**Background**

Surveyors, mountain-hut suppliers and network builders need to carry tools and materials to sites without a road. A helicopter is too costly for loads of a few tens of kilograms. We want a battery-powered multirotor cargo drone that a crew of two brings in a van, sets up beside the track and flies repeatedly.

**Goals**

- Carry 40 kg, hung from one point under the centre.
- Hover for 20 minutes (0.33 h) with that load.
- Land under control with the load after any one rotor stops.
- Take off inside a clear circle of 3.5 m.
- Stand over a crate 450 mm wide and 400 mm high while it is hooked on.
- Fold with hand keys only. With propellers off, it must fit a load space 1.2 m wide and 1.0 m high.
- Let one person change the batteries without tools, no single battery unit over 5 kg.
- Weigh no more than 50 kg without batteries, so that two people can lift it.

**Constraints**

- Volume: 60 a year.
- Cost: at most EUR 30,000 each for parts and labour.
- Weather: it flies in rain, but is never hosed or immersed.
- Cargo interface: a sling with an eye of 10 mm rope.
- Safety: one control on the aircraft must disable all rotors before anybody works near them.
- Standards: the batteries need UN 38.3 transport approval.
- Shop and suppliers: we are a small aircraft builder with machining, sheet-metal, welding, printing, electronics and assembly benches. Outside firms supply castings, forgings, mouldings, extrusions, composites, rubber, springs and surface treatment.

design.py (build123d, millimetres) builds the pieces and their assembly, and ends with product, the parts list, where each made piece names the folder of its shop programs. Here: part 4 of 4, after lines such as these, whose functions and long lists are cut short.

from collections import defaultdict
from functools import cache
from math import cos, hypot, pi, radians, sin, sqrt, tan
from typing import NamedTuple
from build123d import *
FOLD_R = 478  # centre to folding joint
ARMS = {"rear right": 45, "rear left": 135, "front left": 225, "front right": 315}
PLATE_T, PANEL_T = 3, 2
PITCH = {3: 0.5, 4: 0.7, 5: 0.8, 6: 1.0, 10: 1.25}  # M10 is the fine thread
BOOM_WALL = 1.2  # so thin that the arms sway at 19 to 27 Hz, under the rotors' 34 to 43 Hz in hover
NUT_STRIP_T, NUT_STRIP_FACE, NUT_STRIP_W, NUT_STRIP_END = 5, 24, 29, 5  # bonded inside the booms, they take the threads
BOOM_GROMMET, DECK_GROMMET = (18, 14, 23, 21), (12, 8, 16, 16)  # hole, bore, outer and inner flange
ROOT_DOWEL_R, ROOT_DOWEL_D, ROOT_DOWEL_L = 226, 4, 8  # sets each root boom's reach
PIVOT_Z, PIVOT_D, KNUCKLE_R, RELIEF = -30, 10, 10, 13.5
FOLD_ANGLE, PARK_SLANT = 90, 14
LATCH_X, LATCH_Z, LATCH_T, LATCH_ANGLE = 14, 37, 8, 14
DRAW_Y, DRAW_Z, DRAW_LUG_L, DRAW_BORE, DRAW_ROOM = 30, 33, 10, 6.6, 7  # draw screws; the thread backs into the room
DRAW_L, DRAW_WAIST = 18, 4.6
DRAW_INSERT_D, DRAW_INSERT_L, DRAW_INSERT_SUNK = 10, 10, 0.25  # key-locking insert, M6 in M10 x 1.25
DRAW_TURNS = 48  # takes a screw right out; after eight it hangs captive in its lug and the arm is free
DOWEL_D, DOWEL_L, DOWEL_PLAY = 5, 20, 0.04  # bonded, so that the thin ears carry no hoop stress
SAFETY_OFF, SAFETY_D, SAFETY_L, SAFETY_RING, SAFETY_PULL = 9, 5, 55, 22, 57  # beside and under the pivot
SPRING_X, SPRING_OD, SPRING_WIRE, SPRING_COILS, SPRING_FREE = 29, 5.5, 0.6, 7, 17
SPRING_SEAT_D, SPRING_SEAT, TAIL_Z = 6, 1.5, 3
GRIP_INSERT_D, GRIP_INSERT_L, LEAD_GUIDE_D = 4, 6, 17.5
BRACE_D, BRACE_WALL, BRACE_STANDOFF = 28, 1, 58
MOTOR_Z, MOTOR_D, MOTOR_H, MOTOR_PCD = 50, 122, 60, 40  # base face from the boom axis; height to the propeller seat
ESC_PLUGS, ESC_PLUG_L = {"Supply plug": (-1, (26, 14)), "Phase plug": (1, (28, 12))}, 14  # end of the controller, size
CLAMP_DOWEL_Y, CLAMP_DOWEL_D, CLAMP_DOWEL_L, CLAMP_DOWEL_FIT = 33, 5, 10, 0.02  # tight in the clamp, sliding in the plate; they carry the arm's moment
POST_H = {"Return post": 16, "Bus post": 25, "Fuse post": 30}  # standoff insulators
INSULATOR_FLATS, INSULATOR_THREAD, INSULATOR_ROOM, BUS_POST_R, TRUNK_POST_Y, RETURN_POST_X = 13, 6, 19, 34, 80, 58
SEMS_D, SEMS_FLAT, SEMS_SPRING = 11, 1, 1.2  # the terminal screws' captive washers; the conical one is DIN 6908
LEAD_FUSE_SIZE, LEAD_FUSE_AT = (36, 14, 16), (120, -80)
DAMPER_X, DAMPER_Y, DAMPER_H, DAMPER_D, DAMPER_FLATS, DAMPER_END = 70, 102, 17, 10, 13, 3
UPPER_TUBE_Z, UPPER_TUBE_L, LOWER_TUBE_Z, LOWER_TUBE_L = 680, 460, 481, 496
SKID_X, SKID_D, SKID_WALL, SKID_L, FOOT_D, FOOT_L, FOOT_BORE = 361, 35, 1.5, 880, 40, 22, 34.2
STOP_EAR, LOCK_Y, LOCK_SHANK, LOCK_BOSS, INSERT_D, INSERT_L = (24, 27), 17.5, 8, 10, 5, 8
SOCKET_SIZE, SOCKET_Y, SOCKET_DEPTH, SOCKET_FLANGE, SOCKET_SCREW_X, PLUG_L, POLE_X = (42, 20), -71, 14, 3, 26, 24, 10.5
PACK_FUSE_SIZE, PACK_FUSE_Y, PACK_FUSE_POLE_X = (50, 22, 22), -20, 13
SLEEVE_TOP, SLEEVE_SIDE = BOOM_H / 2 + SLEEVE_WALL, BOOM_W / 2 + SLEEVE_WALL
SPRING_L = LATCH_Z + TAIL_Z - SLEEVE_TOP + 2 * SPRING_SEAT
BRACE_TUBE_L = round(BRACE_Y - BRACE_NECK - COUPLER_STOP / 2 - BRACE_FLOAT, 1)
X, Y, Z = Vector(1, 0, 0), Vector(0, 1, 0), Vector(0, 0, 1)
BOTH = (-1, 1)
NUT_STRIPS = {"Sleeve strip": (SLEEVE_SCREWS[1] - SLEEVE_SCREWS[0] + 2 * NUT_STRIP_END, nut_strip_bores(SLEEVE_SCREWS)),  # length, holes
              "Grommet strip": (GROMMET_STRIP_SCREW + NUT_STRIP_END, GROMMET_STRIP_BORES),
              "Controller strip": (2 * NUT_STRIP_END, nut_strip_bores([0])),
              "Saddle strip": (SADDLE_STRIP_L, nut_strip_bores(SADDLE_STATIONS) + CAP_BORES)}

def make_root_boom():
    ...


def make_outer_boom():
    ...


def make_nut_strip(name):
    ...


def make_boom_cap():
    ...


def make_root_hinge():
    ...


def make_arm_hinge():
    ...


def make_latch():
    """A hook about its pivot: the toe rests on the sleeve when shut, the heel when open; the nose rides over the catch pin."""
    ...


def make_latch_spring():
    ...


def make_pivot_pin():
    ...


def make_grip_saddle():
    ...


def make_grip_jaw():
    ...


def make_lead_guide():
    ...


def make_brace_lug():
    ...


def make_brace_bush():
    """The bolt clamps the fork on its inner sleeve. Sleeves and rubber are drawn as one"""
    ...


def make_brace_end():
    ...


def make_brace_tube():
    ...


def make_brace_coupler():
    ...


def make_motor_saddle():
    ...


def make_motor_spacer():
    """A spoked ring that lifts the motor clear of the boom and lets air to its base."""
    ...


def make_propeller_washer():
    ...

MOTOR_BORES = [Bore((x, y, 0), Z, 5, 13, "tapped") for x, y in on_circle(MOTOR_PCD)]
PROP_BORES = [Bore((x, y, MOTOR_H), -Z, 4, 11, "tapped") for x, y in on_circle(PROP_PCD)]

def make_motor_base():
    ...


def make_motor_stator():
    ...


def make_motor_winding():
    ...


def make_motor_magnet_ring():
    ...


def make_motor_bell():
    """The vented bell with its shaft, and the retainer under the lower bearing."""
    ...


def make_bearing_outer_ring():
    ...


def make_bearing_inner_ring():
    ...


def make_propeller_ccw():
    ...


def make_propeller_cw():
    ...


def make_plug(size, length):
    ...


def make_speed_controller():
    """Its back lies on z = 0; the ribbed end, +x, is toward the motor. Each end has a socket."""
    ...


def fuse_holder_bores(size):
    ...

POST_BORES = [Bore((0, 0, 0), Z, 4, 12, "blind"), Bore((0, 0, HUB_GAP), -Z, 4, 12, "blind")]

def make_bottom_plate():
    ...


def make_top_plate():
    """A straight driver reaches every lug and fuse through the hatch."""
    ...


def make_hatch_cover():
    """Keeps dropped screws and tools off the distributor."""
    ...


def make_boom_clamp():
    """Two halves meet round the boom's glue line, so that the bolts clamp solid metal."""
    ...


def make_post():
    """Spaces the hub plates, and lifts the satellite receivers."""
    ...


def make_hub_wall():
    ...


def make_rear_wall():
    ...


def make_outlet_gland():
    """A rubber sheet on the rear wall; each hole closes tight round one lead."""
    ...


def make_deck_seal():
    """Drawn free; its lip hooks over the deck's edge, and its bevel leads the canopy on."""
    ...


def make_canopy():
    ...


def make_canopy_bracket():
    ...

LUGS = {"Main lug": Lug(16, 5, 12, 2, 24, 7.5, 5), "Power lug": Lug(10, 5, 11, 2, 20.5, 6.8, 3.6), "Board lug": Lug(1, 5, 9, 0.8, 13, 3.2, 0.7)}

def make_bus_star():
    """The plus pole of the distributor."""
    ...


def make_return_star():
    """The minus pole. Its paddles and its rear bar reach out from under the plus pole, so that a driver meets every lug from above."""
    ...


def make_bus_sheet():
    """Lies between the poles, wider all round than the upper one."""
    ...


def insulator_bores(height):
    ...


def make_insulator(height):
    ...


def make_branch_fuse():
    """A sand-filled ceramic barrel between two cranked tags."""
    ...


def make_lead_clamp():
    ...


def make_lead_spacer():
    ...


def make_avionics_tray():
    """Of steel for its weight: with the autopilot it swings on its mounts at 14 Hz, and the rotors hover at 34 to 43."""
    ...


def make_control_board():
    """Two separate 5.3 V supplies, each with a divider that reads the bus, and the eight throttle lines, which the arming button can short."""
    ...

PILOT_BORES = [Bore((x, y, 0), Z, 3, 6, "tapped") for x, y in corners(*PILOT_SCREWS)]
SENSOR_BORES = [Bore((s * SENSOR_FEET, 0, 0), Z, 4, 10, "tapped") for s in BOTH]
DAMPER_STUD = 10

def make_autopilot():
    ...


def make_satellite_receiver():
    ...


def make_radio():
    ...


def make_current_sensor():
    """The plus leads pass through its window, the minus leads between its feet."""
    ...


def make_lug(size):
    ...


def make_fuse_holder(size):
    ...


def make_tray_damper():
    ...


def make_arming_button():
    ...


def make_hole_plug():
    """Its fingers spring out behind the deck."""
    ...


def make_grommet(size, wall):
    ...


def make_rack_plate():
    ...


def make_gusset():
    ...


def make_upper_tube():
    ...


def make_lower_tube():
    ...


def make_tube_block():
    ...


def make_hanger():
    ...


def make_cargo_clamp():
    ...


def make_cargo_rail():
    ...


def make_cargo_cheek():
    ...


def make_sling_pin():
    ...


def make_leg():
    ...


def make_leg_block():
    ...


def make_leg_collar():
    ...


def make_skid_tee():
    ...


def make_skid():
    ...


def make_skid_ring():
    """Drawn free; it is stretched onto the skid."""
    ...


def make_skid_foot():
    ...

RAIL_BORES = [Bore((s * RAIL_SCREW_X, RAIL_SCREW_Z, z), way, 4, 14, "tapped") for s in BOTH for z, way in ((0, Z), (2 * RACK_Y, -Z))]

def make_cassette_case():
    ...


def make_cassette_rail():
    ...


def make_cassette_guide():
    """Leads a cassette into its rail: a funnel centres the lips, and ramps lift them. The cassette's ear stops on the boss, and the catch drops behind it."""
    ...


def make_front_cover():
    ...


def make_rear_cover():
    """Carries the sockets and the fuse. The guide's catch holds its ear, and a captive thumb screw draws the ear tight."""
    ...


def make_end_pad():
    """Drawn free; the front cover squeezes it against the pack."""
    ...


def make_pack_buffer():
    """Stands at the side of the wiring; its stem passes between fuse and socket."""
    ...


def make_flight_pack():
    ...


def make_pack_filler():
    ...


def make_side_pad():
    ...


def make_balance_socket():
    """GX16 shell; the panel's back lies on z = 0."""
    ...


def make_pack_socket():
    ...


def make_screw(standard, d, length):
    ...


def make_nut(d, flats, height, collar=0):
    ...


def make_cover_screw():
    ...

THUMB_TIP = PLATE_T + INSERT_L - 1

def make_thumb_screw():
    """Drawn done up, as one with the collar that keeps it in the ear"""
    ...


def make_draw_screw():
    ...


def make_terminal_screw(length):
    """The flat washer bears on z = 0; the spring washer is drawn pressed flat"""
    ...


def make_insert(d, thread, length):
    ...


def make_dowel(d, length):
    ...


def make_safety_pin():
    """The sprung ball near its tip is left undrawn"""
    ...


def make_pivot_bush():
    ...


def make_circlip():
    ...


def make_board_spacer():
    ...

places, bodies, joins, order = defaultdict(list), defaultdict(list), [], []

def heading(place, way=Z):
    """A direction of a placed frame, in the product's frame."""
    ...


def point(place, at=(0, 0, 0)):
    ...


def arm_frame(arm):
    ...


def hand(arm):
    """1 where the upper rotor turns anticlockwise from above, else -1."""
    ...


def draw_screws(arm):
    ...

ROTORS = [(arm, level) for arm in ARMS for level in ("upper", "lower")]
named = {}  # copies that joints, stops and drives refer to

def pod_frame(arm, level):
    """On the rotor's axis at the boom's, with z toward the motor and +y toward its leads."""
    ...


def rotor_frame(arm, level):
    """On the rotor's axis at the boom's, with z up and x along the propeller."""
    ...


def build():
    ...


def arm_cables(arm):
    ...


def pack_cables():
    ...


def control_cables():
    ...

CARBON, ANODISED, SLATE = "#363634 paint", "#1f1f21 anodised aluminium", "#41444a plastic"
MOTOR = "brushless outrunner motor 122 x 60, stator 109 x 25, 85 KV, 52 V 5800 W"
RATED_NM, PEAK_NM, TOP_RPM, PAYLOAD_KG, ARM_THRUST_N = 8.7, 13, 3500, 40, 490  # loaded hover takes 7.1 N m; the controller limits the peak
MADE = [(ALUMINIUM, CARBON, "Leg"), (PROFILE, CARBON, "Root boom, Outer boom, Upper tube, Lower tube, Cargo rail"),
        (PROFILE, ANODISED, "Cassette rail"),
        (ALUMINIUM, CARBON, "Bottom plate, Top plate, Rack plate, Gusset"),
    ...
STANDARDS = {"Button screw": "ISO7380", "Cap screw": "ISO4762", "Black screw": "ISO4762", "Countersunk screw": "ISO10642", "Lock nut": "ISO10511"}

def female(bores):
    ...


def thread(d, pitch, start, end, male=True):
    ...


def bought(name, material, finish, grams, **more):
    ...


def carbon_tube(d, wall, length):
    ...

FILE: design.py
def piece_list():
    pieces = {name: {"folder": name.lower().replace(" ", "_"), "material": material, "finish": finish} for material, finish, names in MADE for name in names.split(", ")}
    pieces["Post"]["threads"] = female(POST_BORES)
    pieces["Cassette rail"]["threads"] = female(RAIL_BORES)
    for name, (_, bores) in NUT_STRIPS.items():
        pieces[name]["threads"] = female(bores)
    for name in places:
        kind, _, size = name.rpartition(" ")
        if kind in STANDARDS:
            pieces[name] = {"bought": f"{STANDARDS[kind]} {size}", "finish": "blackened steel" if kind == "Black screw" else "stainless steel"}
        elif kind == "Terminal screw":
            length = int(size.partition("x")[2])
            pieces[name] = bought(f"socket button screw {size} with captive conical spring washer and flat washer", "stainless steel 304", "stainless steel", 2.2 + length / 8,
                                  threads=thread(5, PITCH[5], 0, SEMS_FLAT + SEMS_SPRING - length))
    for name, lug in LUGS.items():
        pieces[name] = bought(f"bare ring terminal {lug.mm2:g} mm2, M{lug.screw}", "copper, tinned", "tin", lug.grams)
    for name, height in POST_H.items():
        pieces[name] = bought(f"standoff insulator {INSULATOR_FLATS} x {height}, brass inserts M5", "PBT-GF30 V0", "red plastic", 3 + height / 4, threads=female(insulator_bores(height)))
    button = "panel push button 16 mm, latching, flush, two poles with gold contacts, lit 5 V"
    return pieces | {
        "Motor base": bought(MOTOR, "aluminium", ANODISED, 170, threads=female(MOTOR_BORES)),
        "Motor stator": bought(MOTOR, "electrical steel", "steel", 475),
        "Motor winding": bought(MOTOR, "copper", "copper", 297),
        "Motor magnet ring": bought(MOTOR, "steel", "#3a3a3d paint", 322),
        "Motor bell": bought(MOTOR, "aluminium", ANODISED, 160, threads=female(PROP_BORES)),
        "Bearing outer ring": bought(MOTOR, "bearing steel", "steel", 21),
        "Bearing inner ring": bought(MOTOR, "bearing steel", "steel", 9),
        "Propeller CCW": bought("carbon propeller 40 x 13.1 inch, anticlockwise", "carbon fibre", "#3b3a36 plastic", 240),
        "Propeller CW": bought("carbon propeller 40 x 13.1 inch, clockwise", "carbon fibre", "#3b3a36 plastic", 240),
        "Skid": carbon_tube(SKID_D, SKID_WALL, SKID_L),
        "Brace tube": carbon_tube(BRACE_D, BRACE_WALL, BRACE_TUBE_L),
        "Speed controller": bought("brushless speed controller 180 A, 6 to 14 cells, potted", "aluminium", "#6b6970 paint", 280),
        "Supply plug": bought("power connector, cable plug, 2 poles and 2 signal pins, keyed, 150 A", "PA6", "black plastic", 14),
        "Phase plug": bought("motor connector, cable plug, 3 poles, keyed, 150 A", "PA6", "black plastic", 14),
        "Branch fuse": bought("bolt-down fuse link BS 88-4 LET, 125 A 150 V DC, breaks 25 kA", "ceramic, with tinned copper tags", "white ceramic", 28),
        "Flight pack": bought("lithium polymer battery 6S 22.8 V 23 Ah, with protection and thermistor", "plastic", "blue plastic", 2500),
        "Flight fuse": bought("covered fuse holder with bolt-down fuse 200 A 70 V, breaks 2.5 kA", "PA6", "black plastic", 45, threads=female(fuse_holder_bores(PACK_FUSE_SIZE))),
        "Pack socket": bought("anti-spark power connector, panel socket, 2 poles, keyed, 250 A", "PA6", "yellow plastic", 34),
        "Pack plug": bought("anti-spark power connector, cable plug, 2 poles, keyed, 250 A", "PA6", "black plastic", 39),
        "Balance socket": bought("round panel socket 16 mm, 9 female contacts, keyed, 5 A", "zinc alloy, nickel plated", "nickel", 12, threads=thread(16, 1, 0, 11.5)),
        "Autopilot": bought("autopilot with three inertial units and barometer, 14 outputs, two supply inputs 4.1 to 5.7 V, 3 W", "aluminium", "orange paint", 75, threads=female(PILOT_BORES)),
        "Satellite receiver": bought("satellite receiver, RTK with moving base, 5 V 0.7 W, M4 stud", "ABS", "black plastic", 48, threads=thread(4, PITCH[4], 0, -8)),
        "Radio": bought("control and telemetry radio with aerial, 5 V 2 W", "aluminium", "black paint", 40),
        "Current sensor": bought("Hall current sensor 1000 A, 5 V", "PBT", "blue plastic", 110, threads=female(SENSOR_BORES)),
        "Arming button": bought(button, "stainless steel 304", "stainless steel", 16, threads=thread(16, 1, 0, -15)),
        "Panel nut": bought("panel nut M16x1", "brass", "nickel", 2.4, threads=thread(16, 1, 0, 3, male=False)),
        "Lead fuse": bought("covered fuse holder with ceramic 5 x 20 fuse 3.15 A 125 V DC, breaks 1.5 kA", "PA6", "black plastic", 9, threads=female(fuse_holder_bores(LEAD_FUSE_SIZE))),
        "Tray damper": bought("silicone gel mount 10 x 11 between hexagon ends, two M4 studs, 0.6 N/mm", "silicone", "grey rubber", 9,
                              threads=thread(4, PITCH[4], 0, -DAMPER_STUD) + thread(4, PITCH[4], DAMPER_H, DAMPER_H + DAMPER_STUD)),
        "Board spacer": bought("plain board spacer 6 x 3.2 x 6", "aluminium", "aluminium", 0.3),
        "Boom grommet": bought(f"push-in rubber grommet for an 18 mm hole, 18 x 14, {BOOM_WALL + NUT_STRIP_T:g} mm panel", "rubber", "black rubber", 1.9),
        "Deck seal": bought("closed-cell EPDM sponge edge seal, L section 5.5 x 4, cut to length", "foam", "black rubber", 13),
        "Hole plug": bought("hole plug 30 mm, flat head 35, panel 0.8 to 3.2", "PA66", "black plastic", 2.7),
        "Brace bush": bought("bonded rubber bush 6 x 14 x 6, stainless sleeves, 500 N/mm across", "stainless steel 304", "black rubber", 3.2),
        "Deck grommet": bought("rubber grommet for a 12 mm hole, 12 x 8, 3 mm panel", "rubber", "black rubber", 1, flexible=True),
        "Skid foot": bought("rubber end cap for 35 mm tube", "rubber", "#2c2c2c rubber", 12),
        "Pivot bush": bought("flanged composite bush 10 x 12 x 9, flange 18", "mild steel strip with sintered bronze and PTFE lining", "tin-plated steel", 3.4),
        "Circlip": bought("shaft circlip DIN 471 10 x 1, groove 9.6 x 1.1", "spring steel", "blackened spring steel", 0.43, flexible=True),
        "Safety pin": bought("detent pin 5 x 49 with ring, stainless", "stainless steel 304", "stainless steel", 11),
        "Thumb screw": bought("captive panel screw M4, knurled, floating, with a collar that is pressed into an 8 mm hole", "stainless steel 303", "stainless steel", 7,
                              threads=thread(4, PITCH[4], -PLATE_T, -THUMB_TIP)),
        "Draw screw": bought(f"captive socket screw M6 x {DRAW_L} with waisted shank, 10.9, zinc-nickel plated", "alloy steel 42CrMo4", "zinc steel", 6,
                             threads=thread(6, PITCH[6], DRAW_ROOM - DRAW_L, -DRAW_L)),
        "Thread insert": bought(f"key-locking thread insert M6 x 1 in M{DRAW_INSERT_D} x 1.25, {DRAW_INSERT_L} long, with a screw-locking thread", "stainless steel 303", "stainless steel", 3.4,
                                threads=thread(DRAW_INSERT_D, PITCH[DRAW_INSERT_D], 0, -DRAW_INSERT_L) + thread(6, PITCH[6], 0, -DRAW_INSERT_L, male=False)),
        "Grip insert": {"bought": f"INSERT M3x{GRIP_INSERT_L}", "finish": "brass"},
        "Clamp dowel": {"bought": f"ISO2338 {CLAMP_DOWEL_D}x{CLAMP_DOWEL_L}", "finish": "stainless steel"},
        "Guide insert": {"bought": f"INSERT M4x{INSERT_L}", "finish": "brass"},
        "Root dowel": {"bought": f"ISO2338 {ROOT_DOWEL_D}x{ROOT_DOWEL_L}", "finish": "stainless steel"},
        "Latch dowel": bought(f"hardened dowel pin {DOWEL_D} m6 x {DOWEL_L}, stainless C1, ISO 8734", "hardened stainless steel 420", "stainless steel", 3.1),
        "Cover screw": {"bought": "TAPPING 2.9x13", "finish": "stainless steel"}}


def parked(arm):
    """The rotors' angles for folding: across the boom, and so far aslant that they pass the neighbours'."""
    return {f"{arm} {level} rotor": round((ARMS[arm] + PARK_SLANT - rotor_frame(arm, level).orientation.Z) % 180 - 90) for level in ("upper", "lower")}


def mechanism():
    joints, stops, springs, drives = [], [], [], []
    for arm in ARMS:
        at, part = arm_frame(arm) * Pos(FOLD_R, 0, 0), named[arm]
        fold, latch, pin, body = f"{arm} fold", f"{arm} latch", f"{arm} safety pin", f"{arm} arm"
        undone = dict.fromkeys(draw_screws(arm), 360 * DRAW_TURNS)
        joints += [{"name": fold, "type": "hinge", "on": "frame", "moves": body, "at": point(at, (0, 0, PIVOT_Z)), "axis": heading(at, Y), "range": [0, FOLD_ANGLE],
                    "after": {**undone, pin: SAFETY_PULL, latch: LATCH_ANGLE, **parked(arm)}, "holds_by": [named[draw_screws(arm)[0]], part["arm hinge"]]},
                   {"name": latch, "type": "hinge", "on": body, "moves": latch, "at": point(at, (LATCH_X, 0, LATCH_Z)), "axis": heading(at, Y), "range": [0, LATCH_ANGLE]},
                   {"name": pin, "type": "slide", "on": "frame", "moves": pin, "at": point(at, (-SAFETY_OFF, 0, PIVOT_Z - SAFETY_OFF)),
                    "axis": heading(at, -hand(arm) * Y), "range": [0, SAFETY_PULL], "loose": True}]
        joints += [{"name": screw, "type": "screw", "on": "frame", "moves": screw, "at": point(at, (0, s * DRAW_Y, DRAW_Z)), "axis": heading(at, X), "pitch": PITCH[6],
                    "range": [0, turn], "comes_out": True} for s, (screw, turn) in zip(BOTH, undone.items())]
        stops += [{"joint": fold, "at": angle, "between": [part["arm hinge"], part["root hinge"]]} for angle in (0, FOLD_ANGLE)]
        stops += [{"joint": latch, "at": angle, "between": [part["latch"], part["arm hinge"]]} for angle in (0, LATCH_ANGLE)]
        seat = SLEEVE_TOP - SPRING_SEAT
        springs.append({"copy": part["spring"], "from": [body, point(at, (SPRING_X, 0, seat))], "to": [latch, point(at, (SPRING_X, 0, seat + SPRING_L))]})
    for arm, level in ROTORS:
        rotor = f"{arm} {level} rotor"
        joints.append({"name": rotor, "type": "hinge", "on": f"{arm} arm", "moves": rotor, "at": point(pod_frame(arm, level), (0, 0, MOTOR_Z + MOTOR_H / 2)), "axis": [0, 0, 1]})
        drives.append({"joint": rotor, "by": named[rotor], "rated": RATED_NM, "peak": PEAK_NM, "speed": 6 * TOP_RPM, "brake": False})
    return {"joints": joints, "stops": stops, "springs": springs, "drives": drives}


def show():
    def rotors(turns, park=False):
        return {rotor: 360 * turns * hand(arm) * (1 if "upper" in rotor else -1) + angle * park for arm in ARMS for rotor, angle in parked(arm).items()}

    def every(joint, value):
        return {f"{arm} {joint}": value for arm in ARMS}

    def screws(turns):
        return {screw: 360 * turns for arm in ARMS for screw in draw_screws(arm)}

    pins_out, pins_in = ({"move": every("safety pin", pull), "seconds": 0.3} for pull in (SAFETY_PULL, 0))
    return [{"move": rotors(5), "seconds": 2.5, "steady": True}, {"move": rotors(6, park=True) | screws(DRAW_TURNS), "seconds": 0.8}, pins_out,
            {"move": every("latch", LATCH_ANGLE), "seconds": 0.2}, {"move": every("fold", FOLD_ANGLE), "seconds": 1}, pins_in, pins_out, {"move": every("fold", 0), "seconds": 1},
            {"move": every("latch", 0), "seconds": 0.2}, pins_in, {"move": screws(0), "seconds": 0.4}]


def copies(piece, shape):
    return [place * shape for place in places[piece]]


if __name__ == "__main__":
    build()
    assembly = Compound(children=[
        *copies("Bottom plate", make_bottom_plate()),  # Bottom plate
        *copies("Hanger", make_hanger()),  # Hanger
        *copies("Post", make_post()),  # Post
        *copies("Current sensor", make_current_sensor()),  # Current sensor
        *copies("Return post", make_insulator(POST_H["Return post"])),  # Return post
        *copies("Bus post", make_insulator(POST_H["Bus post"])),  # Bus post
        *copies("Fuse post", make_insulator(POST_H["Fuse post"])),  # Fuse post
        *copies("Return star", make_return_star()),  # Return star
        *copies("Bus sheet", make_bus_sheet()),  # Bus sheet
        *copies("Bus star", make_bus_star()),  # Bus star
        *copies("Branch fuse", make_branch_fuse()),  # Branch fuse
        *copies("Main lug", make_lug(LUGS["Main lug"])),  # Main lug
        *copies("Power lug", make_lug(LUGS["Power lug"])),  # Power lug
        *copies("Board lug", make_lug(LUGS["Board lug"])),  # Board lug
        *copies("Lead clamp", make_lead_clamp()),  # Lead clamp
        *copies("Lead spacer", make_lead_spacer()),  # Lead spacer
        *copies("Lead fuse", make_fuse_holder(LEAD_FUSE_SIZE)),  # Lead fuse
        *copies("Boom clamp", make_boom_clamp()),  # Boom clamp
        *copies("Clamp dowel", make_dowel(CLAMP_DOWEL_D, CLAMP_DOWEL_L)),  # Clamp dowel
        *copies("Root boom", make_root_boom()),  # Root boom
        *copies("Sleeve strip", make_nut_strip("Sleeve strip")),  # Sleeve strip
        *copies("Root dowel", make_dowel(ROOT_DOWEL_D, ROOT_DOWEL_L)),  # Root dowel

        *copies("Thread insert", make_insert(DRAW_INSERT_D, 6, DRAW_INSERT_L)),  # Thread insert
        *copies("Root hinge", make_root_hinge()),  # Root hinge
        *copies("Brace lug", make_brace_lug()),  # Brace lug
        *copies("Brace bush", make_brace_bush()),  # Brace bush
        *copies("Latch dowel", make_dowel(DOWEL_D, DOWEL_L)),  # Latch dowel
        *copies("Hub wall", make_hub_wall()),  # Hub wall
        *copies("Rear wall", make_rear_wall()),  # Rear wall
        *copies("Outlet gland", make_outlet_gland()),  # Outlet gland
        *copies("Arming button", make_arming_button()),  # Arming button
        *copies("Top plate", make_top_plate()),  # Top plate
        *copies("Deck seal", make_deck_seal()),  # Deck seal
        *copies("Hole plug", make_hole_plug()),  # Hole plug
        *copies("Tray damper", make_tray_damper()),  # Tray damper
        *copies("Canopy bracket", make_canopy_bracket()),  # Canopy bracket
        *copies("Upper tube", make_upper_tube()),  # Upper tube
        *copies("Tube block", make_tube_block()),  # Tube block
        *copies("Rack plate", make_rack_plate()),  # Rack plate
        *copies("Cassette rail", make_cassette_rail()),  # Cassette rail
        *copies("Cassette guide", make_cassette_guide()),  # Cassette guide
        *copies("Guide insert", make_insert(INSERT_D, 4, INSERT_L)),  # Guide insert
        *copies("Sling pin", make_sling_pin()),  # Sling pin
        *copies("Cargo cheek", make_cargo_cheek()),  # Cargo cheek
        *copies("Lower tube", make_lower_tube()),  # Lower tube
        *copies("Cargo rail", make_cargo_rail()),  # Cargo rail
        *copies("Cargo clamp", make_cargo_clamp()),  # Cargo clamp
        *copies("Gusset", make_gusset()),  # Gusset
        *copies("Leg", make_leg()),  # Leg
        *copies("Skid tee", make_skid_tee()),  # Skid tee
        *copies("Leg collar", make_leg_collar()),  # Leg collar
        *copies("Leg block", make_leg_block()),  # Leg block
        *copies("Skid", make_skid()),  # Skid
        *copies("Skid ring", make_skid_ring()),  # Skid ring
        *copies("Skid foot", make_skid_foot()),  # Skid foot
        *copies("Outer boom", make_outer_boom()),  # Outer boom
        *copies("Grommet strip", make_nut_strip("Grommet strip")),  # Grommet strip
        *copies("Controller strip", make_nut_strip("Controller strip")),  # Controller strip
        *copies("Saddle strip", make_nut_strip("Saddle strip")),  # Saddle strip
        *copies("Grip jaw", make_grip_jaw()),  # Grip jaw
        *copies("Grip saddle", make_grip_saddle()),  # Grip saddle
        *copies("Lead guide", make_lead_guide()),  # Lead guide
        *copies("Grip insert", make_insert(GRIP_INSERT_D, 3, GRIP_INSERT_L)),  # Grip insert
        *copies("Arm hinge", make_arm_hinge()),  # Arm hinge
        *copies("Pivot bush", make_pivot_bush()),  # Pivot bush
        *copies("Boom grommet", make_grommet(BOOM_GROMMET, BOOM_WALL + NUT_STRIP_T)),  # Boom grommet
        *copies("Deck grommet", make_grommet(DECK_GROMMET, PLATE_T)),  # Deck grommet
        *copies("Speed controller", make_speed_controller()),  # Speed controller
        *copies("Supply plug", make_plug(ESC_PLUGS["Supply plug"][1], ESC_PLUG_L)),  # Supply plug
        *copies("Phase plug", make_plug(ESC_PLUGS["Phase plug"][1], ESC_PLUG_L)),  # Phase plug
        *copies("Boom cap", make_boom_cap()),  # Boom cap
        *copies("Motor stator", make_motor_stator()),  # Motor stator
        *copies("Motor base", make_motor_base()),  # Motor base
        *copies("Motor winding", make_motor_winding()),  # Motor winding
        *copies("Bearing outer ring", make_bearing_outer_ring()),  # Bearing outer ring
        *copies("Motor magnet ring", make_motor_magnet_ring()),  # Motor magnet ring
        *copies("Motor bell", make_motor_bell()),  # Motor bell
        *copies("Bearing inner ring", make_bearing_inner_ring()),  # Bearing inner ring
        *copies("Motor spacer", make_motor_spacer()),  # Motor spacer
        *copies("Motor saddle", make_motor_saddle()),  # Motor saddle
        *copies("Pivot pin", make_pivot_pin()),  # Pivot pin
        *copies("Circlip", make_circlip()),  # Circlip
        *copies("Latch spring", make_latch_spring()),  # Latch spring
        *copies("Latch", make_latch()),  # Latch
        *copies("Draw screw", make_draw_screw()),  # Draw screw
        *copies("Safety pin", make_safety_pin()),  # Safety pin
        *copies("Brace coupler", make_brace_coupler()),  # Brace coupler
        *copies("Brace tube", make_brace_tube()),  # Brace tube
        *copies("Brace end", make_brace_end()),  # Brace end
        *copies("Hatch cover", make_hatch_cover()),  # Hatch cover
        *copies("Avionics tray", make_avionics_tray()),  # Avionics tray
        *copies("Autopilot", make_autopilot()),  # Autopilot
        *copies("Satellite receiver", make_satellite_receiver()),  # Satellite receiver
        *copies("Radio", make_radio()),  # Radio
        *copies("Board spacer", make_board_spacer()),  # Board spacer
        *copies("Control board", make_control_board()),  # Control board
        *copies("Canopy", make_canopy()),  # Canopy
        *copies("Propeller CCW", make_propeller_ccw()),  # Propeller CCW
        *copies("Propeller washer", make_propeller_washer()),  # Propeller washer
        *copies("Propeller CW", make_propeller_cw()),  # Propeller CW
        *copies("Cassette case", make_cassette_case()),  # Cassette case
        *copies("Flight pack", make_flight_pack()),  # Flight pack
        *copies("End pad", make_end_pad()),  # End pad
        *copies("Front cover", make_front_cover()),  # Front cover
        *copies("Rear cover", make_rear_cover()),  # Rear cover
        *copies("Pack buffer", make_pack_buffer()),  # Pack buffer
        *copies("Flight fuse", make_fuse_holder(PACK_FUSE_SIZE)),  # Flight fuse
        *copies("Balance socket", make_balance_socket()),  # Balance socket
        *copies("Pack socket", make_pack_socket()),  # Pack socket
        *copies("Pack plug", make_plug(SOCKET_SIZE, PLUG_L)),  # Pack plug
        *copies("Pack filler", make_pack_filler()),  # Pack filler
        *copies("Side pad", make_side_pad()),  # Side pad
        *copies("Black screw M5x12", make_screw("ISO4762", 5, 12)),  # Black screw M5x12
        *copies("Panel nut", make_nut(16, 18, 3)),  # Panel nut
        *copies("Button screw M3x10", make_screw("ISO7380", 3, 10)),  # Button screw M3x10
        *copies("Button screw M3x12", make_screw("ISO7380", 3, 12)),  # Button screw M3x12
        *copies("Button screw M3x6", make_screw("ISO7380", 3, 6)),  # Button screw M3x6
        *copies("Button screw M3x8", make_screw("ISO7380", 3, 8)),  # Button screw M3x8
        *copies("Button screw M4x10", make_screw("ISO7380", 4, 10)),  # Button screw M4x10
        *copies("Button screw M4x12", make_screw("ISO7380", 4, 12)),  # Button screw M4x12
        *copies("Button screw M4x16", make_screw("ISO7380", 4, 16)),  # Button screw M4x16
        *copies("Button screw M4x6", make_screw("ISO7380", 4, 6)),  # Button screw M4x6
        *copies("Button screw M5x8", make_screw("ISO7380", 5, 8)),  # Button screw M5x8
        *copies("Button screw M5x10", make_screw("ISO7380", 5, 10)),  # Button screw M5x10
        *copies("Button screw M6x20", make_screw("ISO7380", 6, 20)),  # Button screw M6x20
        *copies("Button screw M6x25", make_screw("ISO7380", 6, 25)),  # Button screw M6x25
        *copies("Cap screw M3x14", make_screw("ISO4762", 3, 14)),  # Cap screw M3x14
        *copies("Cap screw M3x16", make_screw("ISO4762", 3, 16)),  # Cap screw M3x16
        *copies("Cap screw M3x35", make_screw("ISO4762", 3, 35)),  # Cap screw M3x35
        *copies("Cap screw M3x45", make_screw("ISO4762", 3, 45)),  # Cap screw M3x45
        *copies("Cap screw M4x25", make_screw("ISO4762", 4, 25)),  # Cap screw M4x25
        *copies("Cap screw M4x55", make_screw("ISO4762", 4, 55)),  # Cap screw M4x55
        *copies("Cap screw M4x65", make_screw("ISO4762", 4, 65)),  # Cap screw M4x65
        *copies("Cap screw M5x75", make_screw("ISO4762", 5, 75)),  # Cap screw M5x75
        *copies("Countersunk screw M5x35", make_screw("ISO10642", 5, 35)),  # Countersunk screw M5x35
        *copies("Cover screw", make_cover_screw()),  # Cover screw
        *copies("Lock nut M4", make_nut(4, 7, 3.2, 5)),  # Lock nut M4
        *copies("Lock nut M5", make_nut(5, 8, 4.7, 6.2)),  # Lock nut M5
        *copies("Lock nut M6", make_nut(6, 10, 5.2, 7)),  # Lock nut M6
        *copies("Terminal screw M5x8", make_terminal_screw(8)),  # Terminal screw M5x8
        *copies("Terminal screw M5x10", make_terminal_screw(10)),  # Terminal screw M5x10
        *copies("Terminal screw M5x12", make_terminal_screw(12)),  # Terminal screw M5x12
        *copies("Thumb screw", make_thumb_screw()),  # Thumb screw
    ])
    product = {
        "name": "Heavy-lift coaxial octocopter",
        "yearly": 60,
        "pieces": piece_list(),
        "bodies": dict(bodies),
        "joins": joins,
        # The hub is first bolted up dry round its booms. Each dowel hole is drilled and reamed through plate and clamp as one, the plate's is
        #   then opened to its sliding size, and each clamp is numbered for its place.
        "tolerances": {"together": [[plate, "Boom clamp"] for plate in ("Bottom plate", "Top plate")]},
        **mechanism(),
        "tools": [{"on": named["sling pin"], "at": [0, 0, LOWER_TUBE_Z], "payload_kg": PAYLOAD_KG}],
        "carries": [{"on": [named["sling pin"]], "newtons": 400}],
        "balances": True,
        # Flight rail, 45.6 V (52.2 V full), 5.2 kWh: five like strings of two 23 Ah packs, each pack behind its own 200 A fuse and 250 A anti-spark plug,
        #   feed the two stars through 6 AWG leads, the lead clamp and the current sensor. Loaded hover takes 380 A, 76 A a string; full thrust,
        #   for seconds, 930 A and 186 A (233 A with one string lost). The packs go in charged alike; pulling the plugs isolates the aircraft.
        #   Each cassette's balance socket brings out the cell taps and the thermistor for the charger.
        # Each motor: three 10 AWG phase leads plug into its own 180 A controller (47 A in hover, 116 A at most). A second plug brings that two 8 AWG
        #   leads, plus from its own 125 A fuse, which breaks the bus's 7 kA of fault current, and a throttle lead from its own latching socket on the board. There are no brakes, encoders or fans.
        # Control rails, two of 5.3 V 3 A: each has its own lugs, 3.15 A fuse, 18 AWG pair, latching plugs, regulator and bus divider, and feeds one of the
        #   autopilot's two inputs; either carries the whole 8.4 W. The autopilot supplies and reads both satellite receivers, both radios and the current sensor.
        #   It takes the heading from the line between the two receivers: no compass is used so near the main current.
        # Stop: pressed in, the arming button shorts the throttle lines, one pole the upper rotors' and one the lower, and every controller stops. Nothing has to
        #   conduct for the rotors to run. Its lamp shows that the bus is live. The autopilot reads both poles, and arms only after it has seen them shut and open.
        #   While the rotors turn, the crew stays clear and stops them by radio.
        # Leads of several cores are drawn as one cord, without their small plugs, and lugs without their shrink sleeves
        "cables": [*(lead for arm in ARMS for lead in arm_cables(arm)), *pack_cables(), *control_cables()],
        "order": order,
        "show": show(),
        "spec": {"grams": 62000,
                 "volts": 45.6, "watts": 15500, "run_hours": 0.33,  # at that mass, in carbon; in aluminium it takes 17.3 kW and hovers 18 minutes
                 # one arm's two rotors at full thrust; in flight all four arms pull so, against weight and inertia
                 "loads": [{"on": named["front left upper rotor"][0], "newtons": ARM_THRUST_N, "way": [0, 0, 1]}]},
    }
